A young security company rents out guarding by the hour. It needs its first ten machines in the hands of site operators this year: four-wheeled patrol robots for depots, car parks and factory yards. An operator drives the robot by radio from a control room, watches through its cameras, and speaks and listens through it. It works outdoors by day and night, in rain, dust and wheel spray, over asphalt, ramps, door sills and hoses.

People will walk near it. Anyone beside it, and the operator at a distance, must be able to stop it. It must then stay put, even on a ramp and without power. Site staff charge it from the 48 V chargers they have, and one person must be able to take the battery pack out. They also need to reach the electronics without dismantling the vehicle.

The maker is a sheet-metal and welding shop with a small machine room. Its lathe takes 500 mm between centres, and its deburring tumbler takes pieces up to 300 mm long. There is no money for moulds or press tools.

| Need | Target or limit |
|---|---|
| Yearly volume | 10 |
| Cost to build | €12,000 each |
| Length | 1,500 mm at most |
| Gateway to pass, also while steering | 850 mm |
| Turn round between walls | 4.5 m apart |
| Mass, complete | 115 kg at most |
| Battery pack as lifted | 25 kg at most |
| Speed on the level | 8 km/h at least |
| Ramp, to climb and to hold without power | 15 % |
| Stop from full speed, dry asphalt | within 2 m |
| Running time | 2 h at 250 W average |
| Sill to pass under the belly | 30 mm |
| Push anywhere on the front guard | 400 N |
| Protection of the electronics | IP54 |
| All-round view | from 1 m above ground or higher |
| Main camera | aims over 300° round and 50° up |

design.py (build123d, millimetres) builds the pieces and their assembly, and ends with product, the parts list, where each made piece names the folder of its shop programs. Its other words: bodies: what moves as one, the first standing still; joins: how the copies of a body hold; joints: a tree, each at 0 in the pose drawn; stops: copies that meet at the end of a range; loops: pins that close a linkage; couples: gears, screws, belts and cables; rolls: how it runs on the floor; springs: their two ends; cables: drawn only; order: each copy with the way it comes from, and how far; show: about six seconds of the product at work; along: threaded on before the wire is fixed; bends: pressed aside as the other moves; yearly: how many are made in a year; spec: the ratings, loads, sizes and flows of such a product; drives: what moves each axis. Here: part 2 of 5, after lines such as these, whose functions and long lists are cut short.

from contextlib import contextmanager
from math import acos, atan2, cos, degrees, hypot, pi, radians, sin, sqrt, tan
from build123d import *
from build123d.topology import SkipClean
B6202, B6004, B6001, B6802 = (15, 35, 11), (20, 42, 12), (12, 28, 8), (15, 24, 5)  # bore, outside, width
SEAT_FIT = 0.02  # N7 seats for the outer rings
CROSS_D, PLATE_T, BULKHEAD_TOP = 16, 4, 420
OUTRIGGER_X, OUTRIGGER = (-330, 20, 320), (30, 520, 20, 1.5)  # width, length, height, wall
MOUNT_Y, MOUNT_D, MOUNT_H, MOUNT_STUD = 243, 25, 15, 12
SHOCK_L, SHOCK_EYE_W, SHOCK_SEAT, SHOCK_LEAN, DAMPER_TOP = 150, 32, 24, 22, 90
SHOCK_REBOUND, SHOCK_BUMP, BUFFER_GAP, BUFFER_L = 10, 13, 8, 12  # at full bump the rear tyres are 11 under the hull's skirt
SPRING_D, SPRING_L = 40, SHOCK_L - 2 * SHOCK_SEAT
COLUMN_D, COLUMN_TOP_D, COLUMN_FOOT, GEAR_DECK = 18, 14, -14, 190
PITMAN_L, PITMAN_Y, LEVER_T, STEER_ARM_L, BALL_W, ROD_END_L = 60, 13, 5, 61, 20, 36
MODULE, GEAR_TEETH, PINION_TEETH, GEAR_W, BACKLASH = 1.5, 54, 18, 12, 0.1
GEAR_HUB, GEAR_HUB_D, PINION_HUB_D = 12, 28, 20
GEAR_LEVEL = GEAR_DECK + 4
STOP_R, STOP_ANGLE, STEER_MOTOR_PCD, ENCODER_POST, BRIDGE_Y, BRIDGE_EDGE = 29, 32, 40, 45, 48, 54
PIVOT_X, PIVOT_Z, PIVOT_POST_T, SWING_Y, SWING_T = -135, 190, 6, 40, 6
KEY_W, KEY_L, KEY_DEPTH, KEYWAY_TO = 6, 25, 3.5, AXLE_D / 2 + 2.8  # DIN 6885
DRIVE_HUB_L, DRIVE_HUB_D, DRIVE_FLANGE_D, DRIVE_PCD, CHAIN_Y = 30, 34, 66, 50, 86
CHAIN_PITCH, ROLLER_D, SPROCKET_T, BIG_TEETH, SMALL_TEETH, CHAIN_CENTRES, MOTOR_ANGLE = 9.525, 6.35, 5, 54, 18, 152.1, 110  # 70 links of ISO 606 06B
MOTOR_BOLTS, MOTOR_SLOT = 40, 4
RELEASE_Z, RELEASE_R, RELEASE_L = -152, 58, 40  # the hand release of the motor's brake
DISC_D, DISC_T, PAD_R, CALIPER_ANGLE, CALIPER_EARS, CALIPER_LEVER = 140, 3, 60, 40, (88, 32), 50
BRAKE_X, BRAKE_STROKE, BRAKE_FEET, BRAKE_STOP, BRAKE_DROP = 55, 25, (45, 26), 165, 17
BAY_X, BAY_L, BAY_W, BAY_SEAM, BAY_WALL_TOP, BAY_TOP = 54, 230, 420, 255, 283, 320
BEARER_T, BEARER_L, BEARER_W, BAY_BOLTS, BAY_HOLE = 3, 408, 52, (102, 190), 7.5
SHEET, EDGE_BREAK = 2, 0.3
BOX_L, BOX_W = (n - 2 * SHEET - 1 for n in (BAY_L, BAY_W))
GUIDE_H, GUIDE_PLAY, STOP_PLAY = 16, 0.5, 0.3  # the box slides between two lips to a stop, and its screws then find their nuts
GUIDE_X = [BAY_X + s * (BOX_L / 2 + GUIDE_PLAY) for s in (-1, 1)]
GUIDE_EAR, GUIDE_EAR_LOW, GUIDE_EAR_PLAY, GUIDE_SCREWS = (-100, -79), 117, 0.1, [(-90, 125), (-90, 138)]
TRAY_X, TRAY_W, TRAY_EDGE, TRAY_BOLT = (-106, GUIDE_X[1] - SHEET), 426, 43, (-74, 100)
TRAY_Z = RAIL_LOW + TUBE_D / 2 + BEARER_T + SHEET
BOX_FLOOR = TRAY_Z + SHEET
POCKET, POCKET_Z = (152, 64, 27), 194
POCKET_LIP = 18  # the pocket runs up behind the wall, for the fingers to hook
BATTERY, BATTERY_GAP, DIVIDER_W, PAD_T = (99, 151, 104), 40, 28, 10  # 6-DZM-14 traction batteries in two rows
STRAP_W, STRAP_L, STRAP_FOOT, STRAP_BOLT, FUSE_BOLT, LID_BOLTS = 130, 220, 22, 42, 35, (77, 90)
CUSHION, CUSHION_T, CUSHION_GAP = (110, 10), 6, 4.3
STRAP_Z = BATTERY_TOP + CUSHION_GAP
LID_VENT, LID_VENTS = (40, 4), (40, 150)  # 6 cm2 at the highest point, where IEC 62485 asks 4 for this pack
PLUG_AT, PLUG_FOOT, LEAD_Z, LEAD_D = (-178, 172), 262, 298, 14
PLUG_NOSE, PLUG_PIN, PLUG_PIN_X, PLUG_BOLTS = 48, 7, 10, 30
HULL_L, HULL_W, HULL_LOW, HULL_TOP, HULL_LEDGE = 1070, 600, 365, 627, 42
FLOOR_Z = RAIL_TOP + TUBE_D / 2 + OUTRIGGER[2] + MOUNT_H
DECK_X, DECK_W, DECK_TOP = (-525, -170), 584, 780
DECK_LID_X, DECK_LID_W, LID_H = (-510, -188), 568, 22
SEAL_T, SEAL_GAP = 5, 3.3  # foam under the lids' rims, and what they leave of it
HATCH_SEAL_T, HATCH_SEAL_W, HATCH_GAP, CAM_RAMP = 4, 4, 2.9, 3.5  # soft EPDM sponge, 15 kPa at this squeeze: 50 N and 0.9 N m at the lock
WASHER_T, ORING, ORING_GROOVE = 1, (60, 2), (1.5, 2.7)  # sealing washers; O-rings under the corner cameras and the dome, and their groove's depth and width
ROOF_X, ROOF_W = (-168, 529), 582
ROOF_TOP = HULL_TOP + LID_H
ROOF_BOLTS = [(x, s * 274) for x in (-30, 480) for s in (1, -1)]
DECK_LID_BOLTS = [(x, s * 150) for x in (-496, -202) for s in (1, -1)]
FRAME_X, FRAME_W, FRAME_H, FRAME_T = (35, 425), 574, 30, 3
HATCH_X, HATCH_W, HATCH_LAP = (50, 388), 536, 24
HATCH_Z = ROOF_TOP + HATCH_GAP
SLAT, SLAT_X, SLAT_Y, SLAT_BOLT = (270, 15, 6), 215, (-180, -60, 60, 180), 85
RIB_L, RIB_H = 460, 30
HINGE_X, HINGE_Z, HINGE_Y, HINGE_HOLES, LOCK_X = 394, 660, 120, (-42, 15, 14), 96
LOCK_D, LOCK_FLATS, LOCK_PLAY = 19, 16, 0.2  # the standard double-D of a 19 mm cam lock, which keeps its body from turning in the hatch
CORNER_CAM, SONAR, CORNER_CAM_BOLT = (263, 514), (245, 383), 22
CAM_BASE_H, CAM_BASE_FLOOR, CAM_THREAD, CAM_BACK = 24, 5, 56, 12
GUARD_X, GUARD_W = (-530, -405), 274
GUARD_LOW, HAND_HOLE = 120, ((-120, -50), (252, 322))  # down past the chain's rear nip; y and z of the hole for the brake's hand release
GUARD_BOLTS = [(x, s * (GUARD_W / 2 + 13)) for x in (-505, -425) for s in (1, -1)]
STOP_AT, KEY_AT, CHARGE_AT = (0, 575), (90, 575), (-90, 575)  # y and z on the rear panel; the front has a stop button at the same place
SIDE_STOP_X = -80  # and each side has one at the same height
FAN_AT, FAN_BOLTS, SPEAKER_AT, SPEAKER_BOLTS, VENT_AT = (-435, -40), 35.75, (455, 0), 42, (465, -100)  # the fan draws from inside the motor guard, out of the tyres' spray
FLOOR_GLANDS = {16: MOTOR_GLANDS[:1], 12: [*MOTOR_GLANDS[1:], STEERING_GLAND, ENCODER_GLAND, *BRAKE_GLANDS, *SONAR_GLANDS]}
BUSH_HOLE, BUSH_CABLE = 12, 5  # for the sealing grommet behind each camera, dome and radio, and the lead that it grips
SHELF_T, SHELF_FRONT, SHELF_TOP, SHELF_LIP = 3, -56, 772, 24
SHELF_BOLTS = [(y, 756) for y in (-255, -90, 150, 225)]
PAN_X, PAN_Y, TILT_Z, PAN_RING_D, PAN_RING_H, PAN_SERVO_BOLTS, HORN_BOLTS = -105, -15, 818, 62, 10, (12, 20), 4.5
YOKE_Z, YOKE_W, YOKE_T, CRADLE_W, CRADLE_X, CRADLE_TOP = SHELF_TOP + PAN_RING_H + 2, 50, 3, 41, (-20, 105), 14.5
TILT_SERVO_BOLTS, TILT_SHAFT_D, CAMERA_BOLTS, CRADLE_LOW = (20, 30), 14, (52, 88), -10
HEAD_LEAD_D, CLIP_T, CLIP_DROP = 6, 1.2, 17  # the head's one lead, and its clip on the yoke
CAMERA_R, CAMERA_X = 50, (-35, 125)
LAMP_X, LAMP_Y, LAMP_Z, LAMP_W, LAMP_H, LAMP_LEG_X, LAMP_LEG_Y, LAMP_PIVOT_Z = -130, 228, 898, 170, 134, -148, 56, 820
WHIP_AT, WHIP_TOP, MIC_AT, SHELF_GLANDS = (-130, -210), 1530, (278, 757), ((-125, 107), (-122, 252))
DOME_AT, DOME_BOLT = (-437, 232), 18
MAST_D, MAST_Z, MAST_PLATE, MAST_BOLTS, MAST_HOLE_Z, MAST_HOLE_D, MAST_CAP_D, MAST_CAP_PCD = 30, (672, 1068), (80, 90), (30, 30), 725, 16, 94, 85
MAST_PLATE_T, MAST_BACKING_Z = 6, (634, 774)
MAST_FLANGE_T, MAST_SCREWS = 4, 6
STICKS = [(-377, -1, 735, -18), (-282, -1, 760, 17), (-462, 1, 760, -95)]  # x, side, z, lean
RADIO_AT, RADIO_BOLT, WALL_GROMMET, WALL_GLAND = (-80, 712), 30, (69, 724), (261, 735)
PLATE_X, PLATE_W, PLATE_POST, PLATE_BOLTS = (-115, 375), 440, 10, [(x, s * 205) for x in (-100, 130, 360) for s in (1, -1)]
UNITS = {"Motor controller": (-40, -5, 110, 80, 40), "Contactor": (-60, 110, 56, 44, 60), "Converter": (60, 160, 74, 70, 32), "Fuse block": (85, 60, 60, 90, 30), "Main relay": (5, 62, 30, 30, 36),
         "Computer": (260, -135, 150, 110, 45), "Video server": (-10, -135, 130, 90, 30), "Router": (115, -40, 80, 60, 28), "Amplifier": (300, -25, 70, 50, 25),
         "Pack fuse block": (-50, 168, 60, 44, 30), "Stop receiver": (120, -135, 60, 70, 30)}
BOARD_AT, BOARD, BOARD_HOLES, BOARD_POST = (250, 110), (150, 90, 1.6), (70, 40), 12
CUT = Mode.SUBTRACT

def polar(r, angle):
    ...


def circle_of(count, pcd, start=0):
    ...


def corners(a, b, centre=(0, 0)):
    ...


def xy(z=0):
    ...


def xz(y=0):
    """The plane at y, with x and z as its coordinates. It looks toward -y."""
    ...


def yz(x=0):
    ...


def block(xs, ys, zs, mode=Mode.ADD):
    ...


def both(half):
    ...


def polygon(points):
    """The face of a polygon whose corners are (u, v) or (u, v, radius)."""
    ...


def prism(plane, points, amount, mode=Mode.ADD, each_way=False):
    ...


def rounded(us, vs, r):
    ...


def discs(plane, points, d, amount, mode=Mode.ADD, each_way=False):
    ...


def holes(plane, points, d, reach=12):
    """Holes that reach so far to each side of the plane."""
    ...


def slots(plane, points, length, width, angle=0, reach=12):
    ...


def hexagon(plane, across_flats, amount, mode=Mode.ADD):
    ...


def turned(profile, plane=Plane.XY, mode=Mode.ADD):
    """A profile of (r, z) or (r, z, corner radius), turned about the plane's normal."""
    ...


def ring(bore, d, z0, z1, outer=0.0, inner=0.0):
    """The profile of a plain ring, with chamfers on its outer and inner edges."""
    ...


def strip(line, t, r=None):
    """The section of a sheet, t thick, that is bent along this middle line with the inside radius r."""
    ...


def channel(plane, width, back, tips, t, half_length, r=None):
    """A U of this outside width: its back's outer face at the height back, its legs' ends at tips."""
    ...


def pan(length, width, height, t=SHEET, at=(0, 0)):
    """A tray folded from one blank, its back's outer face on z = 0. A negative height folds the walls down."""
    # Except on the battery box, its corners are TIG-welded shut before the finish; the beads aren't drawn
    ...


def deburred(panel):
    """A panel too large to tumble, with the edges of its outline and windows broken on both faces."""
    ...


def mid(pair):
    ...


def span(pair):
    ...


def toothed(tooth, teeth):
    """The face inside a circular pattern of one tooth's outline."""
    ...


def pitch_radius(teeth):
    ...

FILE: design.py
def sprocket_teeth(teeth):
    """A plate with ISO 606 teeth and a roller's seat on x."""
    r, seat, step = pitch_radius(teeth), ROLLER_D / 2 + 0.1, 360 / teeth
    depth, half = polar(seat, 65)
    with BuildLine() as tooth:
        Line((r + 2.6, -4.2), (r - depth, -half))
        ThreePointArc((r - depth, -half), (r - seat, 0), (r - depth, half))
        Polyline((r - depth, half), (r + 2.6, 4.2), Vector(r + 2.6, -4.2).rotate(Axis.Z, step))
    extrude(toothed(tooth, teeth), SPROCKET_T, dir=(0, 0, 1))


def make_axle_sprocket():
    with BuildPart() as part:
        sprocket_teeth(BIG_TEETH)
        holes(xy(), [(0, 0)], DRIVE_HUB_D + 0.2)
        holes(xy(), circle_of(4, DRIVE_PCD, 45), 6.6)
        for a in range(0, 360, 90):
            slots(xy(), [polar(52, a)], 44, 20, a + 90)
    return part.part


def make_brake_disc():
    with BuildPart() as part:
        turned(ring(DRIVE_HUB_D + 0.2, DISC_D, 0, DISC_T))
        holes(xy(), circle_of(4, DRIVE_PCD, 45), 6.6)
        holes(xy(), circle_of(12, 2 * PAD_R + 4) + circle_of(12, 2 * PAD_R - 6, 15), 6)
        holes(xy(), circle_of(8, 80, 22.5), 14)
    return part.part


# Battery bay: z = 0 is the top of the tray
def guide_screws():
    return [(x, z - TRAY_Z) for x, z in GUIDE_SCREWS]


def battery_tray_as_cut():
    """Its front lip guides the box, and turns in at the far end to stop it."""
    lip, lip_end, stop = GUIDE_X[1] + SHEET / 2, BOX_W / 2 - 12, -BOX_W / 2 - STOP_PLAY - SHEET / 2
    with BuildPart() as part:
        channel(yz(mid(TRAY_X)), TRAY_W, 0, -TRAY_EDGE, SHEET, span(TRAY_X) / 2)
        prism(xz(), strip([(lip - 10, -SHEET / 2), (lip, -SHEET / 2), (lip, GUIDE_H)], SHEET), lip_end, each_way=True)
        for s in (1, -1):  # reliefs at the ends of the lip's bend
            block((TRAY_X[1] - SHEET, TRAY_X[1]), (s * lip_end, s * (lip_end + SHEET)), (-SHEET, 0), CUT)
        prism(xy(5), strip([(lip, stop + 20), (lip, stop), (lip - 20, stop)], SHEET), GUIDE_H - 5)
        holes(xy(), corners(*BAY_BOLTS, (BAY_X, 0)), BAY_HOLE, SHEET)
        holes(xy(), [(TRAY_BOLT[0], y) for y in both(TRAY_BOLT[1])], 6.6, SHEET)
        holes(xz(), guide_screws(), 5.4, TRAY_W)
    return part.part


def make_battery_tray():
    return deburred(battery_tray_as_cut())


def tray_guide_as_cut():
    """The angle behind the box; its ears reach down over the tray's edges."""
    lip = GUIDE_X[0] - SHEET / 2
    with BuildPart() as part:
        prism(xz(), strip([(GUIDE_EAR[0], SHEET / 2), (lip, SHEET / 2), (lip, GUIDE_H)], SHEET), BOX_W / 2, each_way=True)
        channel(yz(mid(GUIDE_EAR)), TRAY_W + 2 * (SHEET + GUIDE_EAR_PLAY), SHEET, GUIDE_EAR_LOW - TRAY_Z, SHEET, span(GUIDE_EAR) / 2)
        holes(xy(), [(TRAY_BOLT[0], y) for y in both(TRAY_BOLT[1])], 6.6, SHEET)
        holes(xz(), guide_screws(), 5, TRAY_W)
    return part.part


def make_tray_guide():
    return deburred(tray_guide_as_cut())


def battery_box_as_cut():
    """Its open corners drain it, and let in the air that carries charging gas out through the lid."""
    with BuildPart() as part:
        pan(BOX_L, BOX_W, BAY_WALL_TOP - TRAY_Z)
        prism(xz(), rounded(both(POCKET[0] / 2 - SHEET), [POCKET_Z - TRAY_Z + v for v in both(POCKET[1] / 2 - SHEET)], 3), BAY_W / 2, CUT, True)
        holes(xy(), corners(*BAY_BOLTS), 8.7, SHEET)
    return part.part


def make_battery_box():
    return deburred(battery_box_as_cut())


def make_handle_pocket():
    with BuildPart() as part:
        pan(POCKET[0], POCKET[1] + POCKET_LIP, POCKET[2])
    return part.part


def make_battery_divider():
    """Stands between the two rows of batteries, and the strap is screwed down on its flange; z = 0 is the box's floor."""
    web, top, half = (SHEET - DIVIDER_W) / 2, STRAP_Z - BOX_FLOOR, BOX_L / 2 - 2 * SHEET - 0.5
    with BuildPart() as part:
        prism(yz(), strip([(web, 0), (web, top - SHEET / 2), (DIVIDER_W / 2, top - SHEET / 2)], SHEET), half, each_way=True)
        holes(xy(top), [(x, 0) for x in both(STRAP_BOLT)], 6.4, SHEET)
    return part.part


def battery_lid_as_cut():
    """z = 0 is its top."""
    with BuildPart() as part:
        pan(BAY_L, BAY_W, BAY_SEAM - BAY_TOP)
        holes(xy(), corners(*LID_BOLTS), 6.6, SHEET)
        slots(xy(), corners(*LID_VENTS), *LID_VENT, reach=SHEET)
        holes(yz(-BAY_L / 2), [(PLUG_AT[1], LEAD_Z - BAY_TOP)], 20.2)
    return part.part


def make_battery_lid():
    return deburred(battery_lid_as_cut())


def make_battery_strap():
    """Holds the batteries down through a cushion on each row, and carries the lid on its feet; z = 0 is its underside."""
    leg, top = (STRAP_W - SHEET) / 2, BAY_TOP - SHEET - STRAP_Z
    half = [(leg, SHEET / 2), (leg, top - SHEET / 2), (STRAP_W / 2 + STRAP_FOOT, top - SHEET / 2)]
    with BuildPart() as part:
        prism(xz(), strip([*[(-x, z) for x, z in half[::-1]], *half], SHEET), STRAP_L / 2, each_way=True)
        holes(xy(), [(x, 0) for x in both(STRAP_BOLT)], 5.5, SHEET)
        holes(xy(), [(0, y) for y in both(FUSE_BOLT)], 5.4, SHEET)
        holes(xy(top), corners(*LID_BOLTS), 6.4, SHEET)
    return part.part


def make_battery_cushion():
    with BuildPart() as part:
        prism(xy(), rounded(both(CUSHION[0] / 2), both(CUSHION[1] / 2), 3), CUSHION_T)
    return part.part


def make_battery_pad():
    """A frame round one row of batteries."""
    with BuildPart() as part:
        prism(xy(), rounded(both(BOX_L / 2 - 2 * SHEET - 0.5), both(BATTERY[1] / 2 + 5.5), 4), PAD_T)
        block(both(BATTERY[0]), both(BATTERY[1] / 2), (0, PAD_T), CUT)
    return part.part


# Hull
def hull_shell_as_cut():
    """Top and both sides in one; open under the roof and under the deck box."""
    with BuildPart() as part:
        channel(yz(), HULL_W, HULL_TOP, HULL_LOW, SHEET, HULL_L / 2)
        for xs in ((ROOF_X[0] + 48, ROOF_X[1] - 50), (DECK_X[0] + 22, DECK_X[1] - 22)):
            prism(xy(HULL_TOP - SHEET), rounded(xs, both(HULL_W / 2 - HULL_LEDGE - 8), 15), SHEET, CUT)
        holes(xy(HULL_TOP), ROOF_BOLTS, 7.1, SHEET)
        holes(xz(), [(SIDE_STOP_X, STOP_AT[1])], 22.3, HULL_W)
    return part.part


def make_hull_shell():
    return deburred(hull_shell_as_cut())


def hull_end():
    """An end panel, seen from outside, with its outer face on z = 0."""
    y = HULL_W / 2 - SHEET
    prism(xy(), [(-y, HULL_LOW), (y, HULL_LOW), (y, HULL_TOP - SHEET, SHEET), (-y, HULL_TOP - SHEET, SHEET)], -SHEET)
    holes(xy(), [(u, CORNER_CAM[1]) for u in both(CORNER_CAM[0])], BUSH_HOLE)
    holes(xy(), [(u, CORNER_CAM[1] + v) for u in both(CORNER_CAM[0]) for v in both(CORNER_CAM_BOLT)], 5.4)
    holes(xy(), [(u, SONAR[1]) for u in both(SONAR[0])], 17)


def hull_front_as_cut():
    with BuildPart() as part:
        hull_end()
        holes(xy(), [STOP_AT], 22.3)
    return part.part


def make_hull_front():
    return deburred(hull_front_as_cut())


def hull_rear_as_cut():
    with BuildPart() as part:
        hull_end()
        for (y, z), d in ((STOP_AT, 22.3), (KEY_AT, 22.3), (CHARGE_AT, 22.3)):  # IEC 60947-5-1 panel holes
            holes(xy(), [(-y, z)], d)
    return part.part


def make_hull_rear():
    return deburred(hull_rear_as_cut())


def mount_points():
    return [(x, y) for x in OUTRIGGER_X for y in both(MOUNT_Y)]


def socket_bolts():
    return corners(PLUG_BOLTS, PLUG_BOLTS, PLUG_AT)


def hull_floor_as_cut():
    """z = 0 is its top; the flanges point down."""
    with BuildPart() as part:
        pan(HULL_L - 2 * SHEET, HULL_W - 2 * SHEET, -20)
        holes(xy(), mount_points(), 8)  # room for the scatter of two weldments
        holes(xy(), PLATE_BOLTS, 7.1)
        holes(xy(), GUARD_BOLTS, 6.4)
        for d, points in FLOOR_GLANDS.items():
            holes(xy(), points, d + 0.2)
        holes(xy(), [PLUG_AT], 44)
        holes(xy(), socket_bolts() + corners(FAN_BOLTS, FAN_BOLTS, FAN_AT) + corners(SPEAKER_BOLTS, SPEAKER_BOLTS, SPEAKER_AT), 4.5)
        for x, y in (FAN_AT, SPEAKER_AT, VENT_AT):
            for k in range(-3, 4):
                slots(xy(), [(x + 10 * k, y)], round(2 * sqrt(38 ** 2 - (10 * k) ** 2)), 6, 90)
    return part.part


def make_hull_floor():
    return deburred(hull_floor_as_cut())


def make_vent_filter():
    """Open-cell foam over the outlet's slots."""
    with BuildPart() as part:
        discs(xy(), [(0, 0)], 96, 10)
    return part.part


def motor_guard_as_cut():
    """Rear wall and two cheeks with feet; z = 0 is the underside of the floor."""
    y, drop = (GUARD_W - SHEET) / 2, GUARD_LOW - FLOOR_Z
    with BuildPart() as part:
        prism(xy(drop), strip([(GUARD_X[1], -y), (GUARD_X[0] + 5, -y), (GUARD_X[0] + 5, y), (GUARD_X[1], y)], SHEET), -drop - 8)
        for s in (1, -1):
            prism(yz(GUARD_X[0] + 14), strip([(s * y, -12), (s * y, -SHEET / 2), (s * (y + 24), -SHEET / 2)], SHEET), span(GUARD_X) - 14)
        holes(xy(), GUARD_BOLTS, 5.5, SHEET)
        prism(yz(GUARD_X[0]), rounded(HAND_HOLE[0], [z - FLOOR_Z for z in HAND_HOLE[1]], 20), 10, CUT)
    return part.part


def make_motor_guard():
    return deburred(motor_guard_as_cut())


def mast_bolts():
    return corners(*MAST_BOLTS, (0, MAST_HOLE_Z))


def deck_box_as_cut():
    """z = 0 is its top."""
    down = lambda points: [(u, z - DECK_TOP) for u, z in points]
    front, rear = yz(DECK_X[1]), yz(DECK_X[0])
    with BuildPart() as part:
        pan(span(DECK_X), DECK_W, HULL_TOP - DECK_TOP, at=(mid(DECK_X), 0))
        prism(xy(), rounded((DECK_LID_X[0] + 36, DECK_LID_X[1] - 36), both(DECK_LID_W / 2 - 24), 15), -SHEET, CUT)
        holes(xy(), DECK_LID_BOLTS, 7.1, SHEET)
        holes(front, down(SHELF_BOLTS), 5.5)
        holes(front, down([WALL_GROMMET]), 36)
        holes(front, down([WALL_GLAND]), 12.2)
        holes(front, down([(RADIO_AT[0] + y, RADIO_AT[1]) for y in both(RADIO_BOLT)]), 4.5)
        holes(front, down([RADIO_AT]), BUSH_HOLE)
        holes(rear, down(mast_bolts()), 5.5)
        holes(rear, down([(0, MAST_HOLE_Z)]), BUSH_HOLE)
        for x, side, z, _ in STICKS:
            holes(xz(side * DECK_W / 2), down([(x, z)]), 6.5)
    return part.part


def make_deck_box():
    return deburred(deck_box_as_cut())


def deck_lid_as_cut():
    with BuildPart() as part:
        pan(span(DECK_LID_X), DECK_LID_W, SEAL_GAP - LID_H, at=(mid(DECK_LID_X), 0))
        holes(xy(), DECK_LID_BOLTS + [(DOME_AT[0] + x, DOME_AT[1]) for x in both(DOME_BOLT)], 4.5, SHEET)
        holes(xy(), [DOME_AT], BUSH_HOLE, SHEET)
    return part.part


def make_deck_lid():
    return deburred(deck_lid_as_cut())


def hinge_holes(x):
    return [(HINGE_X + x, y + v) for y in both(HINGE_Y) for v in both(HINGE_HOLES[2])]


def roof_as_cut():
    with BuildPart() as part:
        pan(span(ROOF_X), ROOF_W, SEAL_GAP - LID_H, at=(mid(ROOF_X), 0))
        prism(xy(), rounded((HATCH_X[0] + HATCH_LAP, HATCH_X[1] - HATCH_LAP), both(HATCH_W / 2 - HATCH_LAP), 12), -SHEET, CUT)
        holes(xy(), ROOF_BOLTS, 4.5, SHEET)
        holes(xy(), hinge_holes(HINGE_HOLES[1]), 5.4, SHEET)
    return part.part


def make_roof():
    return deburred(roof_as_cut())


def seal(xs, width, margin, band, radius, t=SEAL_T):
    """A frame of foam that stands this margin outside its lid's edge."""
    with BuildPart() as part:
        for out, mode in ((margin, Mode.ADD), (margin - band, CUT)):
            prism(xy(), rounded((xs[0] - out, xs[1] + out), both(width / 2 + out), radius), t, mode)
    return part.part


def make_roof_seal():
    return seal(ROOF_X, ROOF_W, 1, 8, 2)


def make_deck_seal():
    return seal(DECK_LID_X, DECK_LID_W, 1, 8, 2)


def make_hatch_seal():
    return seal(HATCH_X, HATCH_W, -6, HATCH_SEAL_W, 4, HATCH_SEAL_T)


def frame_bar(length):
    """Flat bar along x, mitred, with its outer face on y = 0."""
    prism(xy(), [(-length / 2, 0), (length / 2, 0), (length / 2 - FRAME_T, FRAME_T), (FRAME_T - length / 2, FRAME_T)], FRAME_H)


def frame_drains():
    return [(x, 4) for x in both(span(FRAME_X) / 2 - 12)]


def make_frame_side_bar():
    with BuildPart() as part:
        frame_bar(span(FRAME_X))
        holes(xz(), frame_drains(), 5)
    return part.part


def make_frame_end_bar():
    with BuildPart() as part:
        frame_bar(FRAME_W)
    return part.part


def hatch_as_cut():
    with BuildPart() as part:
        prism(xy(), rounded(HATCH_X, both(HATCH_W / 2), 8), SHEET)
        holes(xy(), [(SLAT_X + x, y) for x in both(SLAT_BOLT) for y in SLAT_Y], 4.5)
        holes(xy(), hinge_holes(HINGE_HOLES[0]), 5.4)
        with BuildSketch():
            with Locations((LOCK_X, 0)):
                Circle((LOCK_D + LOCK_PLAY) / 2)
                Rectangle(2 * LOCK_D, LOCK_FLATS + LOCK_PLAY, mode=Mode.INTERSECT)
        extrude(amount=SHEET, mode=CUT)
    return part.part


def make_hatch():
    return deburred(hatch_as_cut())


def hatch_rib_as_cut():
    """An angle on the slats' screws, which keeps the hatch flat on its seal; z = 0 is the hatch's underside."""
    with BuildPart() as part:
        prism(xz(), strip([(-9, -SHEET / 2), (14, -SHEET / 2), (14, -RIB_H)], SHEET), RIB_L / 2, each_way=True)
        holes(xy(), [(0, y) for y in SLAT_Y], 4.5, SHEET)
    return part.part


def make_hatch_rib():
    return deburred(hatch_rib_as_cut())


def make_slat():
    # Bedded in sealant round its screws, which isn't drawn
    with BuildPart() as part:
        block(both(SLAT[0] / 2), both(SLAT[1] / 2), (0, SLAT[2]))
        holes(xy(), [(x, 0) for x in both(SLAT_BOLT)], 4)  # tapped M4
    return part.part


def unit_bolts(name):
    """Each unit has an ear at both ends."""
    x, y, length, _, _ = UNITS[name]
    return [(x + u, y) for u in both(length / 2 + 7)]


def electronics_plate_as_cut():
    with BuildPart() as part:
        prism(xy(), rounded(PLATE_X, both(PLATE_W / 2), 10), PLATE_T)
        holes(xy(), PLATE_BOLTS, 4.5)
        holes(xy(), [p for name in UNITS for p in unit_bolts(name)], 4)  # tapped M4
        holes(xy(), corners(*BOARD_HOLES, BOARD_AT), 4.2)
        slots(xy(), [(245, y) for y in both(PLATE_W / 2 - 16)], 90, 16)
    return part.part


def make_electronics_plate():
    return deburred(electronics_plate_as_cut())


def make_control_board():
    with BuildPart() as part:
        block(both(BOARD[0] / 2), both(BOARD[1] / 2), (0, BOARD[2]))
        holes(xy(), corners(*BOARD_HOLES), 3.2)
    return part.part


# Deck equipment
def pan_bolts():
    return corners(*PAN_SERVO_BOLTS)


def lamp_feet():
    return [(LAMP_LEG_X, LAMP_Y + y) for y in both(36)]


def sensor_shelf_as_cut():
    """z = 0 is its top."""
    with BuildPart() as part:
        channel(Plane((mid((DECK_X[1], SHELF_FRONT)), 0, 0), (1, 0, 0), (0, -1, 0)), SHELF_FRONT - DECK_X[1], 0, -SHELF_LIP, SHELF_T, DECK_W / 2, 4)
        holes(yz(DECK_X[1]), [(y, z - SHELF_TOP) for y, z in SHELF_BOLTS], 6.4, SHELF_T + 1)
        holes(yz(SHELF_FRONT), [(MIC_AT[0], MIC_AT[1] - SHELF_TOP)], 8.2, SHELF_T + 1)
        holes(xy(), [(PAN_X, PAN_Y)], 22, SHELF_T)
        holes(xy(), [(PAN_X + x, PAN_Y + y) for x, y in pan_bolts()], 3.4, SHELF_T)
        holes(xy(), [*SHELF_GLANDS, WHIP_AT], 12.2, SHELF_T)
        holes(xy(), lamp_feet(), 6.4, SHELF_T)
    return part.part


def make_sensor_shelf():
    return deburred(sensor_shelf_as_cut())


def make_pan_ring():
    r, seat, floor = PAN_RING_D / 2, (B6802[1] - SEAT_FIT / 2) / 2, PAN_RING_H - B6802[2]
    with BuildPart() as part:
        turned([(10.5, 0), (r, 0), (r, PAN_RING_H - 2), (r - 2, PAN_RING_H), (seat + 0.3, PAN_RING_H), (seat, PAN_RING_H - 0.3), (seat, floor), (10.5, floor)])
        holes(xy(), pan_bolts(), 3.4)
    return part.part


def make_pan_spindle():
    """z = 0 is the top of the bearing; the foot stands on the servo's horn."""
    r, top, foot = B6802[0] / 2, YOKE_Z - SHELF_TOP - PAN_RING_H, -PAN_RING_H - 0.5
    with BuildPart() as part:
        turned([(0, foot), (r - 0.5, foot), (r, foot + 0.5), (r, 0), (8.9, 0), (8.9, top), (0, top)])
        holes(xy(), [(0, y) for y in both(HORN_BOLTS)], 3.4)
    return part.part


def make_pan_yoke():
    """z = 0 is the tilt axis."""
    with BuildPart() as part:
        channel(yz(), YOKE_W, YOKE_Z - TILT_Z, 10, YOKE_T, 9)
        holes(xy(YOKE_Z - TILT_Z), [(0, y) for y in both(HORN_BOLTS)], 3.4, YOKE_T + 1)
        holes(xz(), [(0, z) for z in both(HORN_BOLTS)], 3.4, YOKE_W)
    return part.part


def make_camera_cradle():
    """The channel under the camera; the tilt servo lies in it. The origin is on the tilt axis."""
    with BuildPart() as part:
        channel(yz(mid(CRADLE_X)), CRADLE_W, CRADLE_TOP, CRADLE_LOW, SHEET, span(CRADLE_X) / 2)
        slots(xz(), [(0, -10)], 20 + TILT_SHAFT_D + 0.6, TILT_SHAFT_D + 0.6, 90, CRADLE_W)
        holes(xz(), [(x, 0) for x in TILT_SERVO_BOLTS], 3.4, CRADLE_W)
        holes(xy(CRADLE_TOP), [(x, 0) for x in CAMERA_BOLTS], 4.5, SHEET + 1)
        holes(xy(CRADLE_TOP), [(mid(CAMERA_BOLTS), 0)], 12, SHEET + 1)  # for the tilt servo's plug
    return part.part


def make_lamp_bracket():
    rise = LAMP_PIVOT_Z - SHELF_TOP
    with BuildPart() as part:
        channel(yz(), 2 * LAMP_LEG_Y + SHELF_T, 0, rise + 8, SHELF_T, 8, 4)
        holes(xz(), [(0, rise)], 5.5, LAMP_W)
        holes(xy(), [(0, y - LAMP_Y) for _, y in lamp_feet()], 5.5, SHELF_T + 1)
    return part.part


def make_mast():
    """Its open foot drains it; a grommet in the deck box's wall seals the lead."""
    with BuildPart() as part:
        turned(ring(MAST_D - 2 * SHEET, MAST_D, 0, span(MAST_Z)))
        holes(yz(MAST_D / 2), [(0, MAST_HOLE_Z - MAST_Z[0])], MAST_HOLE_D, 6)
    return part.part


def make_mast_plate():
    with BuildPart() as part:
        prism(xy(), rounded(both(MAST_PLATE[0] / 2), both(MAST_PLATE[1] / 2), 6), MAST_PLATE_T)
        holes(xy(), corners(*MAST_BOLTS), 5.5)
        holes(xy(), [(0, 0)], MAST_HOLE_D)
    return part.part


def make_mast_backing():
    """Inside the deck box: takes the mast's screws, and its moment to the wall's upper and lower edge."""
    with BuildPart() as part:
        prism(xy(), rounded(both(MAST_PLATE[0] / 2), MAST_BACKING_Z, 6), MAST_PLATE_T)
        holes(xy(), mast_bolts(), 5)  # tapped M5
        holes(xy(), [(0, MAST_HOLE_Z)], 24)
    return part.part


def make_mast_cap():
    with BuildPart() as part:
        discs(xy(), [(0, 0)], MAST_CAP_D, SHELF_T)
        holes(xy(), [(0, 0)], 16)
        holes(xy(), circle_of(MAST_SCREWS, MAST_CAP_PCD), 3.4)
    return part.part


# Bought: fasteners, with the origin on the face that bears and the shank toward -z
CAP_HEAD = {6: (10, 5)}
BUTTON_HEAD = {3: (5.7, 1.65, 2), 4: (7.6, 2.2, 2.5), 5: (9.5, 2.75, 3), 6: (10.5, 3.3, 4), 8: (14, 4.4, 5)}
NUT = {3: (5.5, 2.4, 4), 4: (7, 3.2, 5), 5: (8, 4.7, 6.2), 6: (10, 5.2, 7), 8: (13, 6.8, 9.2), 10: (16, 8.4, 11), 12: (18, 10.8, 14.4)}


def shank(d, length):
    return [(0, -length), (d / 2 - 0.1 * d, -length), (d / 2, 0.1 * d - length), (d / 2, 0)]


def make_cap_screw(d, length):
    head, key = CAP_HEAD[d]
    with BuildPart() as part:
        turned([*shank(d, length), (head / 2, 0), (head / 2, 0.9 * d), (head / 2 - 0.1 * d, d), (0, d)])
        hexagon(xy(d), key, -0.55 * d, CUT)
    return part.part


def make_button_screw(d, length):
    head, height, key = BUTTON_HEAD[d]
    with BuildPart() as part:
        turned([*shank(d, length), (head / 2, 0), (head / 2, 0.2 * height), (0.38 * head, 0.7 * height), (0.22 * head, height), (0, height)])
        hexagon(xy(height), key, -0.6 * height, CUT)
    return part.part


def make_hex_bolt(d, length):
    with BuildPart() as part:
        turned([*shank(d, length), (0, 0)])
        hexagon(xy(), NUT[d][0], round(0.66 * d, 1))
    return part.part


def make_lock_nut(d):
    flats, height, crown = NUT[d]
    with BuildPart() as part:
        hexagon(xy(), flats, height)
        turned([(0, height), (0.47 * flats, height), (0.4 * flats, crown), (0, crown)])
        holes(xy(), [(0, 0)], d, crown)
    return part.part


def make_thin_nut(d, flats, height):
    with BuildPart() as part:
        hexagon(xy(), flats, height)
        holes(xy(), [(0, 0)], d, height)
    return part.part


def make_ring(bore, d, height):
    with BuildPart() as part:
        turned(ring(bore, d, 0, height))
    return part.part


def make_pin(d, length):
    with BuildPart() as part:
        turned([(0, 0), (d / 2 - 0.3, 0), (d / 2, 0.3), (d / 2, length - 0.3), (d / 2 - 0.3, length), (0, length)])
    return part.part


def make_clinch_nut(d, hole, body, height):
    with BuildPart() as part:
        turned([(d / 2, -0.9), (hole / 2, -0.9), (hole / 2, 0), (body / 2, 0), (body / 2, height), (d / 2, height)])
    return part.part


def make_hex_post():
    with BuildPart() as part:
        hexagon(xy(), 8, ENCODER_POST)
        holes(xy(), [(0, 0)], 4, ENCODER_POST)
    return part.part


def make_key():
    with BuildPart() as part:
        with BuildSketch():
            SlotOverall(KEY_L, KEY_W)
        extrude(amount=KEY_W)
    return part.part


def bearing_split(size):
    return size[0] + 0.32 * (size[1] - size[0])


def make_inner_ring(size):
    a, b, width = size[0] / 2, bearing_split(size) / 2, size[2]
    with BuildPart() as part:
        turned([(a + 0.3, 0), (b, 0), (b, width), (a + 0.3, width), (a, width - 0.3), (a, 0.3)])
    return part.part


def make_outer_ring(size):
    """With the balls and seals, which stand 0.3 back."""
    a, b, c, width = bearing_split(size) / 2 + 0.05, size[1] / 2 - 0.11 * (size[1] - size[0]), size[1] / 2, size[2]
    with BuildPart() as part:
        turned([(a, 0.3), (b, 0.3), (b, 0), (c - 0.3, 0), (c, 0.3), (c, width - 0.3), (c - 0.3, width), (b, width), (b, width - 0.3), (a, width - 0.3)])
    return part.part


def make_gland(d, flats, height):
    with BuildPart() as part:
        turned([(0, -8), (d / 2, -8), (d / 2, 5.5), (0.56 * flats, 5.5), (0.56 * flats, height - 5), (d / 2, height), (0, height)])
        hexagon(xy(), flats, 3.5)
        holes(xy(), [(0, 0)], d - 5, height)
    return part.part


def make_grommet(hole, bore):
    """For a 2 mm sheet that lies under z = 0."""
    r = hole / 2
    with BuildPart() as part:
        turned([(bore / 2, -SHEET - 2), (r, -SHEET - 2), (r + 2, -SHEET - 0.6), (r + 2, -SHEET), (r, -SHEET), (r, 0), (r + 4, 0), (r + 4, 4, 3), (bore / 2, 4, 1.5)])
    return part.part


def make_tube_plug(d, wall):
    """Its two ribs are 0.6 over the tube's bore."""
    r = d / 2 - wall
    ribs = [p for z in (-9, -5) for p in ((r - 0.4, z), (r + 0.3, z + 2), (r + 0.3, z + 3), (r - 0.4, z + 3))]
    with BuildPart() as part:
        turned([(r - 2, -9), *ribs, (r - 0.4, 0), (d / 2, 0), (d / 2, 3, 2), (0, 3), (0, 0), (r - 2, 0)])
    return part.part


def make_outrigger_plug():
    """Its two ribs are 0.6 over the tube's bore."""
    width, _, height, wall = OUTRIGGER
    section = lambda out: rounded(both(width / 2 - wall + out), both(height / 2 - wall + out), wall + max(out, 0))
    with BuildPart() as part:
        prism(xy(), section(wall), 3)
        prism(xy(), section(-0.4), -9)
        for z in (-7, -3):
            prism(xy(z), section(0.3), 1)
        prism(xy(), section(-2), -9, CUT)
    return part.part


def make_cable_bush():
    """A rubber grommet whose groove takes a 2 mm sheet. It is stretched over its lead, and drawn as fitted."""
    r, bore = BUSH_HOLE / 2, BUSH_CABLE / 2
    with BuildPart() as part:
        turned([(bore, -6), (r - 1.5, -6), (r + 1, -SHEET - 0.8), (r + 1, -SHEET), (r, -SHEET), (r, 0), (r + 2, 0), (r + 2, 2, 1), (bore, 2)])
    return part.part


def make_o_ring():
    with BuildPart() as part:
        Torus(sum(ORING) / 2, ORING[1] / 2)
    return part.part


def make_lead_clip():
    """A P-clip; the origin is under its screw, z points out of the yoke's cheek, and x along the lead."""
    loop, drop = HEAD_LEAD_D / 2 + CLIP_T, CLIP_DROP - HORN_BOLTS
    with BuildPart() as part:
        prism(xy(), rounded(both(4), (-4, drop), 0), CLIP_T)
        discs(yz(), [(drop, loop)], 2 * loop, 4, each_way=True)
        holes(yz(), [(drop, loop)], HEAD_LEAD_D, 4)
        holes(xy(), [(0, 0)], 3.4)
    return part.part


def make_rubber_mount():
    """An M6 stud at each end."""
    with BuildPart() as part:
        discs(xy(), [(0, 0)], MOUNT_D, MOUNT_H)
        discs(xy(-MOUNT_STUD), [(0, 0)], 6, MOUNT_H + 2 * MOUNT_STUD)
    return part.part


# Bought: running gear
def shock_eye(z):
    discs(yz(), [(0, z)], 22, 10, each_way=True)
    holes(yz(), [(0, z)], 12.1, 10)


def make_damper_sleeve():
    """The bolt clamps it, and the eye turns on it."""
    half = [(6, 10.2), (8, 10.2), (8, SHOCK_EYE_W / 2), (4.05, SHOCK_EYE_W / 2)]
    with BuildPart() as part:
        turned([*half, *[(r, -z) for r, z in half[::-1]]], yz())
    return part.part


def make_damper_body():
    with BuildPart() as part:
        shock_eye(0)
        turned([(0, 8), (7, 8), (7, SHOCK_SEAT - 4), (21, SHOCK_SEAT - 4), (21, SHOCK_SEAT), (11, SHOCK_SEAT), (11, DAMPER_TOP), (4.05, DAMPER_TOP), (4.05, DAMPER_TOP - 6), (8, DAMPER_TOP - 6), (8, 40), (0, 40)])
    return part.part

def make_damper_rod():
    seat, piston, collar = SHOCK_L - SHOCK_SEAT, DAMPER_TOP - 6 - SHOCK_REBOUND, DAMPER_TOP + BUFFER_GAP + BUFFER_L
    with BuildPart() as part:
        shock_eye(SHOCK_L)
        turned([(0, piston - 12), (7.95, piston - 12), (7.95, piston), (4, piston), (4, collar), (10, collar), (10, seat), (21, seat), (21, seat + 4), (7, seat + 4), (7, SHOCK_L - 8), (0, SHOCK_L - 8)])
    return part.part


def make_damper_buffer():
    """The rubber bump stop on the rod; the last 5 of the stroke squeeze it."""
    foot = DAMPER_TOP + BUFFER_GAP
    with BuildPart() as part:
        turned([(4, foot), (7.5, foot), (10, foot + 5), (10, foot + BUFFER_L), (4, foot + BUFFER_L)])
    return part.part


def make_coil_spring(wire, turns):
    """Ground flat at both ends."""
    pitch, r = SPRING_L / turns, (SPRING_D - wire) / 2
    with BuildPart() as part:
        with BuildLine() as coil:
            Helix(pitch, SPRING_L, r)
        with BuildSketch(Plane(coil.line @ 0, z_dir=coil.line % 0)):
            Circle(wire / 2)
        sweep(is_frenet=True)
        block(both(SPRING_D), both(SPRING_D), (0, SPRING_L), Mode.INTERSECT)
    return part.part


def make_rod_end():
    """DIN ISO 12240-4, M8 female; the shank points along x."""
    with BuildPart() as part:
        discs(xy(), [(0, 0)], 24, 4.5, each_way=True)
        turned([(0, 10), (4.4, 10), (4.4, 15), (6.25, 19), (6.25, ROD_END_L), (4, ROD_END_L), (4, ROD_END_L - 16), (0, ROD_END_L - 16)], yz())
        Sphere(8, mode=CUT)
    return part.part


def make_rod_end_ball():
    with BuildPart() as part:
        Sphere(7.97)
        discs(xy(), [(0, 0)], 10.4, BALL_W / 2, each_way=True)
        holes(xy(), [(0, 0)], 8, BALL_W)
    return part.part


def make_steering_motor():
    """Motor, gearhead and the slip clutch at its output; its face is on z = 0."""
    with BuildPart() as part:
        turned([(0, -127), (17, -127), (19, -125), (19, -70), (26, -70), (26, -13), (25, -13), (25, -12), (26, -12), (26, 0), (12.5, 0), (12.5, 3), (5.05, 3), (5.05, -15), (0, -15)])
        holes(xy(), circle_of(4, STEER_MOTOR_PCD, 45), 4, 10)
    return part.part


def make_steering_motor_shaft():
    top = PLATE_T + GEAR_LEVEL - GEAR_DECK + GEAR_W + GEAR_HUB
    with BuildPart() as part:
        turned([(0, -14.9), (4.99, -14.9), (4.99, top - 0.5), (4.5, top), (0, top)])
        holes(xz(), [(0, top - GEAR_HUB / 2)], 4)
    return part.part


def make_steering_encoder():
    with BuildPart() as part:
        prism(xy(), rounded(both(11), both(22), 6), 3)
        turned([(0, -7), (8, -7), (8, 0), (11, 0), (11, 11, 2), (0, 11)])
        holes(xy(), [(0, y) for y in both(17)], 3.4)
    return part.part


def make_drive_motor():
    """Gearhead, motor, brake and encoder; the gearhead's face is on z = 0."""
    with BuildPart() as part:
        prism(xy(), rounded(both(MOTOR_BOLTS + 11), both(MOTOR_BOLTS + 11), 12), -18)
        turned([(0, -165), (38, -165), (42, -161), (42, -140), (52, -138), (52, -50), (50, -48), (50, 0), (18, 0), (18, 30), (0, 30)])
        discs(xy(-20), [(0, 0)], 16.1, 50, CUT)
        holes(xy(), corners(MOTOR_BOLTS, MOTOR_BOLTS), 8, 18)
        holes(xz(-42), [(0, RELEASE_Z)], 10.1, 12)
    return part.part


def make_brake_release():
    """A quarter turn lifts the motor's brake, and a spring turns it back when let go; it is drawn with the brake free to fall in."""
    with BuildPart() as part:
        discs(xz(-30.1), [(0, RELEASE_Z)], 10, RELEASE_R - 30.1)
        prism(xz(-RELEASE_R), rounded(both(8), (RELEASE_Z - 8, RELEASE_Z + RELEASE_L), 7), 6)
    return part.part


def make_drive_motor_shaft():
    """With its key; M12 at the end."""
    seat, end = CHAIN_Y - SWING_Y - 13, CHAIN_Y - SWING_Y + SPROCKET_T
    with BuildPart() as part:
        turned([(0, -19.9), (8, -19.9), (8, seat), (7, seat), (7, end - 1), (6, end - 1), (6, end + 19), (0, end + 19)])
        block((0, 9), both(2.5), (seat + 1, end - 2))
    return part.part


def make_motor_sprocket():
    with BuildPart() as part:
        sprocket_teeth(SMALL_TEETH)
        discs(xy(), [(0, 0)], 36, -13)
        holes(xy(), [(0, 0)], 14, 14)
        block((0, 9.3), both(2.5), (-13, SPROCKET_T), CUT)
    return part.part


def chain_rollers():
    """Round the axle's sprocket at the origin and the motor's on x; both have a seat on x."""
    big, small = pitch_radius(BIG_TEETH), pitch_radius(SMALL_TEETH)
    leave = degrees(acos((big - small) / CHAIN_CENTRES))
    on_big = [polar(big, a) for a in (k * 360 / BIG_TEETH for k in range(BIG_TEETH)) if leave - 1 < a < 361 - leave]
    on_small = [(CHAIN_CENTRES + x, y) for x, y in (polar(small, k * 360 / SMALL_TEETH) for k in range(-SMALL_TEETH, SMALL_TEETH) if abs(k * 360 / SMALL_TEETH) < leave + 1)]

    def run(a, b):
        links = round(hypot(b[0] - a[0], b[1] - a[1]) / CHAIN_PITCH)
        return [(a[0] + (b[0] - a[0]) * k / links, a[1] + (b[1] - a[1]) * k / links) for k in range(1, links)]

    return on_big + run(on_big[-1], on_small[0]) + on_small + run(on_small[-1], on_big[0])


def make_chain():
    rollers = chain_rollers()
    with BuildPart() as part:
        with BuildSketch(xy(-2.4), xy(SPROCKET_T + 0.4)):
            with Locations(*rollers):
                Circle(4.1)
            with Locations(*[Location((mid((a[0], b[0])), mid((a[1], b[1]))), degrees(atan2(b[1] - a[1], b[0] - a[0]))) for a, b in zip(rollers, rollers[1:] + rollers[:1])]):
                Rectangle(CHAIN_PITCH - 3, 6)
        extrude(amount=2, dir=(0, 0, 1))
        discs(xy(-0.4), rollers, ROLLER_D, SPROCKET_T + 0.8)
    return part.part


CALIPER_DEPTH = CHAIN_Y - SWING_Y - SWING_T
CALIPER_TOP = CALIPER_DEPTH + DISC_T + 15
CABLE_POST = Vector(PAD_R, 0) + Vector(48, CALIPER_LEVER).rotate(Axis.Z, -CALIPER_ANGLE)


def make_caliper():
    """x runs out from the axle, z = 0 lies on the swingarm's plate; the pads stand 0.5 off the disc."""
    with BuildPart() as part:
        prism(xy(), rounded((CALIPER_EARS[0] - 9, CALIPER_EARS[0] + 9), both(CALIPER_EARS[1] + 9), 8), 8)
        prism(xy(), rounded((DISC_D / 2 + 4, 94), both(20), 5), CALIPER_TOP)
        prism(xy(CALIPER_DEPTH - 12), rounded((PAD_R - 15, 90), both(20), 12), DISC_T + 27)
        prism(xy(CALIPER_TOP - 8), [(90, -8), (CABLE_POST.X + 7, CABLE_POST.Y - 7, 6), (CABLE_POST.X + 7, CABLE_POST.Y + 7, 6), (90, 12)], 8)
        discs(xy(CALIPER_TOP), [(CABLE_POST.X, CABLE_POST.Y)], 11, 8)
        holes(Plane((CABLE_POST.X, CABLE_POST.Y, CALIPER_TOP + 2.5), z_dir=(*polar(1, -CALIPER_ANGLE), 0)), [(0, 0)], 3)
        block((0, DISC_D / 2 + 2), both(30), (CALIPER_DEPTH - 0.5, CALIPER_DEPTH + DISC_T + 0.5), CUT)
        holes(xy(), [(CALIPER_EARS[0], y) for y in both(CALIPER_EARS[1])], 6.6, 8)
        holes(xy(CALIPER_TOP), [(PAD_R, 0)], 12.1, 10)
    return part.part


def make_caliper_lever():
    with BuildPart() as part:
        discs(xy(-9.9), [(0, 0)], 12, 11)
        prism(xy(0.5), [(-12, -12, 10), (CALIPER_LEVER + 6, -6, 5), (CALIPER_LEVER + 6, 6, 5), (-12, 12, 10)], 4)
    return part.part


def make_brake_actuator():
    """Hangs under z = 0, and its rod points to -x."""
    with BuildPart() as part:
        prism(xy(), rounded(both(BRAKE_FEET[0] + 8), both(BRAKE_FEET[1] + 8), 5), -4)
        prism(yz(-90), rounded(both(16), (-33, -2), 8), 150)
        discs(yz(-20), [(0, -45)], 28, 80)
        prism(yz(60), rounded(both(18), (-60, -1), 12), 22)
        discs(yz(-90), [(0, -BRAKE_DROP)], 14.1, 60, CUT)
        discs(yz(-30), [(0, -BRAKE_DROP)], 20.1, 10 + BRAKE_STROKE, CUT)
        holes(xy(), corners(*BRAKE_FEET), 5.5, 4)
    return part.part


def make_brake_rod():
    with BuildPart() as part:
        discs(yz(-140), [(0, -BRAKE_DROP)], 14, 110)
        discs(yz(-30), [(0, -BRAKE_DROP)], 20, 10)
        holes(xz(), [(-132, -BRAKE_DROP)], 6.2)  # for the cable's nipple
    return part.part


def make_cable_adjuster():
    """M6, with a seat for the sheath; z = 0 is the face of the bracket that it pushes on."""
    with BuildPart() as part:
        discs(xy(-16), [(0, 0)], 6, 26)
        hexagon(xy(10), 8, 10)
        holes(xy(), [(0, 0)], 2.6, 20)
        holes(xy(20), [(0, 0)], 5.4, 7)
    return part.part


# Bought: power
def make_battery():
    with BuildPart() as part:
        block(both(BATTERY[0] / 2), both(BATTERY[1] / 2), (0, BATTERY[2]))
        for x in both(30):
            block((x - 3, x + 3), (56, 66), (BATTERY[2], BATTERY[2] + 5))
    return part.part


def make_fuse_holder():
    with BuildPart() as part:
        prism(xy(), rounded(both(FUSE_BOLT + 7), both(12), 6), 4)
        prism(xy(), rounded(both(27), both(14), 4), 24)
        holes(xy(), [(x, 0) for x in both(FUSE_BOLT)], 4.5, 4)
    return part.part


def plug_contacts():
    return [(x, 0) for x in both(PLUG_PIN_X)]


def make_battery_socket():
    """A two-pole DC inlet, keyed for 48 V, that mates with no mains plug. It has the pins, which are dead once the plug is out; it hangs under z = 0, with its spring lid open."""
    with BuildPart() as part:
        prism(xy(), rounded(both(PLUG_BOLTS + 7.5), both(PLUG_BOLTS + 7.5), 5), -6)
        turned([(0, 14), (21, 14), (21, -6), (32, -6), (32, -72), (PLUG_NOSE / 2 + 1, -72), (PLUG_NOSE / 2, -71), (PLUG_NOSE / 2, -30), (0, -30)])
        discs(xy(-30), plug_contacts(), PLUG_PIN, -24)
        block(both(2.5), (PLUG_NOSE / 2 - 3, PLUG_NOSE / 2 + 1), (-66, -30))
        block(both(12), (-46, -30), (-70, -58))
        block(both(12), (-46, -40), (-92, -58))
        turned([(0, 0), (32, 0), (32, 6, 3), (0, 6)], Plane((0, -40, -120), (1, 0, 0), (0, -1, 0)))
        holes(xy(), corners(PLUG_BOLTS, PLUG_BOLTS), 4.5, 6)
    return part.part


def make_battery_plug():
    """On the pack's lead: its live contacts are sleeves, sunk out of a finger's reach."""
    nose = PLUG_NOSE / 2 - 0.25
    grip = [(33, -72), (33, -84), (30, -86), (30, -112), (28, -114), (28, -122), (26.5, -123), (28, -125), (27, -131), (24.5, -132), (25.5, -135), (24, -141), (22, -142), (22.5, -145), (19, -158)]
    with BuildPart() as part:
        turned([(0, -30), (nose - 1, -30), (nose, -31), (nose, -72), *grip, (0, -158)])
        discs(xy(-30), plug_contacts(), PLUG_PIN, -28, CUT)
        block(both(2.8), (PLUG_NOSE / 2 - 3.3, PLUG_NOSE / 2), (-68, -30), CUT)
    return part.part


def make_plug_nut():
    with BuildPart() as part:
        turned([(LEAD_D / 2, -158), (17, -158), (17, PLUG_FOOT - FLOOR_Z, 3), (LEAD_D / 2, PLUG_FOOT - FLOOR_Z)])
    return part.part


def make_unit(name):
    """A cased unit with two ears; those that run warm have fins."""
    _, _, length, width, height = UNITS[name]
    with BuildPart() as part:
        prism(xy(), rounded(both(length / 2 + 13), both(min(width / 2, 20)), 4), 2)
        prism(xy(), rounded(both(length / 2), both(width / 2), 3), height)
        if name in ("Motor controller", "Converter", "Computer"):
            for k in range(-3, 4):
                block((16 - length / 2, length / 2), (k * width / 8 - 2.5, k * width / 8 + 2.5), (height - 8, height), CUT)
        holes(xy(), [(x, 0) for x in both(length / 2 + 7)], 4.5, 2)
    return part.part


def make_fan():
    with BuildPart() as part:
        prism(xy(), rounded(both(40), both(40), 4), 25)
        holes(xy(), [(0, 0)], 76, 25)
        discs(xy(), [(0, 0)], 32, 25)
        for a in (0, 90):
            prism(Plane(Rot(0, 0, a)).offset(23), rounded(both(39), both(2), 0), 2)
        for d in (48, 63):
            turned(ring(d - 3, d, 23, 25))
        holes(xy(), corners(FAN_BOLTS, FAN_BOLTS), 4.4, 25)
    return part.part


def make_loudspeaker():
    with BuildPart() as part:
        prism(xy(), rounded(both(50), both(50), 8), 6)
        turned([(0, 0), (46, 0), (46, 8), (30, 26), (32, 26), (32, 44), (0, 44)])
        turned([(0, 0), (42, 0), (12, 20), (0, 20)], mode=CUT)
        holes(xy(), corners(SPEAKER_BOLTS, SPEAKER_BOLTS), 4.5, 6)
    return part.part


def panel_part(front):
    """Stands in a 22.3 hole of a 2 mm panel, whose outer face is z = 0."""
    with BuildPart() as part:
        turned([(0, -40), (11, -40), (11, 0), *front])
    return part.part


def make_stop_button():
    return panel_part([(15, 0), (15, 8), (10, 10), (10, 16), (20, 17), (20, 27, 7), (0, 27)])


def make_key_switch():
    return panel_part([(14.5, 0), (14.5, 10, 2), (0, 10)])


def make_charge_socket():
    return panel_part([(15, 0), (15, 3), (12, 3), (12, 12, 2), (0, 12)])


# Bought: hatch fittings, about the hinge's axis
def make_hinge_leaf():
    level = ROOF_TOP - HINGE_Z
    with BuildPart() as part:
        block((4, 24), both(22), (level, level + 3))
        for y in both(16):
            prism(xz(y), [(-4, level + 8), (4, level), (8, level), (4.5, 4, 3), (-4, 4, 3)], 6, each_way=True)
        discs(xz(), [(0, 0)], 4, 20, each_way=True)
        holes(xy(level), [(HINGE_HOLES[1], y) for y in both(HINGE_HOLES[2])], 4.5, 3)
    return part.part


def make_hinge_strap():
    level = HATCH_Z + SHEET - HINGE_Z
    with BuildPart() as part:
        block((HINGE_HOLES[0] - 7, HINGE_HOLES[0] + 7), both(22), (level, level + 2.5))
        block((HINGE_HOLES[0], -2), both(9.8), (level, level + 2.5))
        discs(xz(), [(0, 0)], 9, 9.8, each_way=True)
        holes(xz(), [(0, 0)], 4.1, 22)
        holes(xy(level), [(HINGE_HOLES[0], y) for y in both(HINGE_HOLES[2])], 4.5, 3)
    return part.part


def make_lock_body():
    r, end = LOCK_D / 2, -11
    with BuildPart() as part:
        turned([(5.05, end), (r, end), (r, 0), (11.5, 0), (10.5, 3), (5.05, 3)])
        for s in (1, -1):
            block(both(r), (s * LOCK_FLATS / 2, s * LOCK_D), (end, 0), CUT)
    return part.part


def make_lock_cam():
    """Barrel and cam; the cam's tip lies under the roof's edge, with a ramp on each side."""
    under, back = ROOF_TOP - HATCH_Z - 2 * SHEET, -14
    with BuildPart() as part:
        turned([(0, back), (5, back), (5, 3.2), (0, 3.2)])
        prism(xy(back), [(7, -7, 4), (7, 7, 4), (-20, 11), (-20, -11)], 2.5)
        prism(yz(-32), [(-11, back), (11, back), (11, under - CAM_RAMP), (2, under), (-2, under), (-11, under - CAM_RAMP)], 13)
    return part.part


def make_lock_wing():
    """Turns the cam and lifts the hatch; its cap covers the keyway."""
    with BuildPart() as part:
        turned([(0, 3.2), (10.5, 3.2), (10.5, 8), (8, 10), (8, 22, 2), (0, 22)])
        prism(xz(), [(-10, 8), (10, 8), (22, 14, 2), (22, 21, 2), (-22, 21, 2), (-22, 14, 2)], 3.5, each_way=True)
    return part.part


# Bought: sensors
def cable_entry(plane):
    holes(plane, [(0, 0)], BUSH_HOLE + 5, 7)


def o_ring_groove():
    depth, width = ORING_GROOVE
    turned(ring(sum(ORING) - width, sum(ORING) + width, 0, depth), mode=CUT)


def make_corner_camera_base():
    """Screwed on from outside; the camera's threaded collar then covers the screws."""
    with BuildPart() as part:
        turned([(0, 0), (35, 0), (35, CAM_BASE_H, 4), (CAM_THREAD / 2, CAM_BASE_H), (CAM_THREAD / 2, CAM_BASE_FLOOR), (0, CAM_BASE_FLOOR)])
        o_ring_groove()
        holes(xy(), [(0, y) for y in both(CORNER_CAM_BOLT)], 4.5, CAM_BASE_FLOOR)
        cable_entry(xy())
    return part.part


def make_corner_camera():
    with BuildPart() as part:
        turned([(0, CAM_BACK), (CAM_THREAD / 2, CAM_BACK), (CAM_THREAD / 2, CAM_BASE_H), (30.5, CAM_BASE_H), (29, 27), (33, 30, 2), (33, 53, 5), (27, 56), (30.5, 59, 2), (30.5, 84, 25), (15, 105, 2),
                (11, 105), (11, 101), (4, 102.5), (0, 102.5)])
    return part.part


def make_sonar():
    with BuildPart() as part:
        turned([(0, -16), (8, -16), (8.5, -8), (9, -2.6), (8.5, -2), (8.5, 0), (10, 0), (9.5, 2.5), (0, 2.5)])
    return part.part


def make_pan_servo():
    """Hangs under z = 0."""
    with BuildPart() as part:
        prism(xy(), rounded(both(PAN_SERVO_BOLTS[0] + 5), (-26, 40), 4), -34)
        holes(xy(), [(0, 0)], 18.1, 12)
        holes(xy(), pan_bolts(), 3, 10)
    return part.part


def make_pan_horn():
    with BuildPart() as part:
        discs(xy(-11.9), [(0, 0)], 18, 11.9 + SHELF_T - 0.5)
        holes(xy(), [(0, y) for y in both(HORN_BOLTS)], 3, 8)
    return part.part


def make_tilt_servo():
    half = CRADLE_W / 2 - SHEET
    with BuildPart() as part:
        prism(xz(), rounded((-11, 35), both(10), 3), half, each_way=True)
        holes(xz(), [(0, 0)], TILT_SHAFT_D + 0.1, half)
        holes(xz(), [(x, 0) for x in TILT_SERVO_BOLTS], 3, half)
    return part.part


def make_tilt_shaft():
    half = YOKE_W / 2 - YOKE_T
    with BuildPart() as part:
        discs(xz(), [(0, 0)], TILT_SHAFT_D, half, each_way=True)
        holes(xz(), [(0, z) for z in both(HORN_BOLTS)], 3, half)
    return part.part


def camera_section(r):
    return [(*polar(r / cos(pi / 8), 22.5 + 45 * k), 14) for k in range(8)]


def make_camera():
    """Its axis is x; the flat underside lies on the cradle."""
    rear, front = CAMERA_X
    with BuildPart() as part:
        prism(yz(rear + 12), camera_section(CAMERA_R), span(CAMERA_X) - 24)
        turned([(0, rear), (47, rear, 10), (49, rear + 12), (49, front - 12), (49, front, 3), (41, front), (41, front - 5), (0, front - 5)], yz())
        for y in both(CAMERA_R):
            block((rear + 12, front - 12), (y - 1.5, y + 1.5), (-12, -9), CUT)
        turned([(0, rear - 6), (5, rear - 6), (7, rear), (0, rear)], yz().shift_origin((0, 0, -8)))
        holes(xy(-CAMERA_R), [(x, 0) for x in CAMERA_BOLTS], 4, 8)
    return part.part


def make_camera_face():
    """The lens amid its ring of infrared lamps."""
    with BuildPart() as part:
        turned([(0, 0), (41, 0), (41, 1.5), (22, 1.5), (22, 4), (17, 4), (17, 2), (6, 3.5), (0, 3.5)], yz(CAMERA_X[1] - 5))
        discs(yz(CAMERA_X[1] - 3.5), circle_of(14, 64), 8, 2)
    return part.part


def make_sun_shield():
    r = CAMERA_R + 4
    with BuildPart() as part:
        prism(yz(CAMERA_X[0] + 20), strip([(-r, -6), (-r, 26), (-25, r + 5), (25, r + 5), (r, 26), (r, -6)], 2, 8), 166)
        prism(xz(), [(CAMERA_X[1] + 2, -7), (CAMERA_X[1] + 27, r + 8), (200, r + 8), (200, -7)], r + 2, CUT, True)
        discs(xy(CAMERA_R), [(10, 0), (85, 0)], 14, 8.5)
    return part.part


def make_lamp():
    """Looks along x, with its face on x = 0."""
    y, z, pivot, leg = LAMP_W / 2, LAMP_H / 2, LAMP_PIVOT_Z - LAMP_Z, LAMP_LEG_X - LAMP_X
    with BuildPart() as part:
        prism(yz(), rounded(both(y), both(z), 5), -24)
        for x, half_w, zs in ((-24, y - 8, both(z - 8)), (-85, 46, (-28, 34))):
            with BuildSketch(yz(x)):
                add(polygon(rounded(both(half_w), zs, 6)))
        loft()
        block((-128, -60), both(38), (-14, 26))
        for k in range(5):
            block((-80, -40), both(y - 18), (-14 + 9 * k, -11 + 9 * k))
        prism(yz(), rounded(both(y - 13), both(z - 11), 3), -9, CUT)
        discs(yz(-14), [(0, z + 7)], 15, 12)
        block((-14, -2), both(6), (z, z + 7))
        for s in (1, -1):
            block((leg - 6, leg + 7), (s * (LAMP_LEG_Y - 11.5), s * (LAMP_LEG_Y - SHELF_T / 2)), (pivot - 6, -z))
        holes(xz(), [(leg, pivot)], 5, LAMP_W)
    return part.part


def make_lamp_array():
    with BuildPart() as part:
        prism(yz(-9), rounded(both(LAMP_W / 2 - 13), both(LAMP_H / 2 - 11), 3), 2)
        discs(yz(-7), [(11.5 * i - 63.25, 11.5 * k - 46) for i in range(12) for k in range(9)], 7, 3)
    return part.part


def make_microphone():
    with BuildPart() as part:
        turned([(0, -11), (4, -11), (4, 0), (9.5, 0), (9.5, 26, 2), (3, 26), (3, 23), (0, 23)])
    return part.part
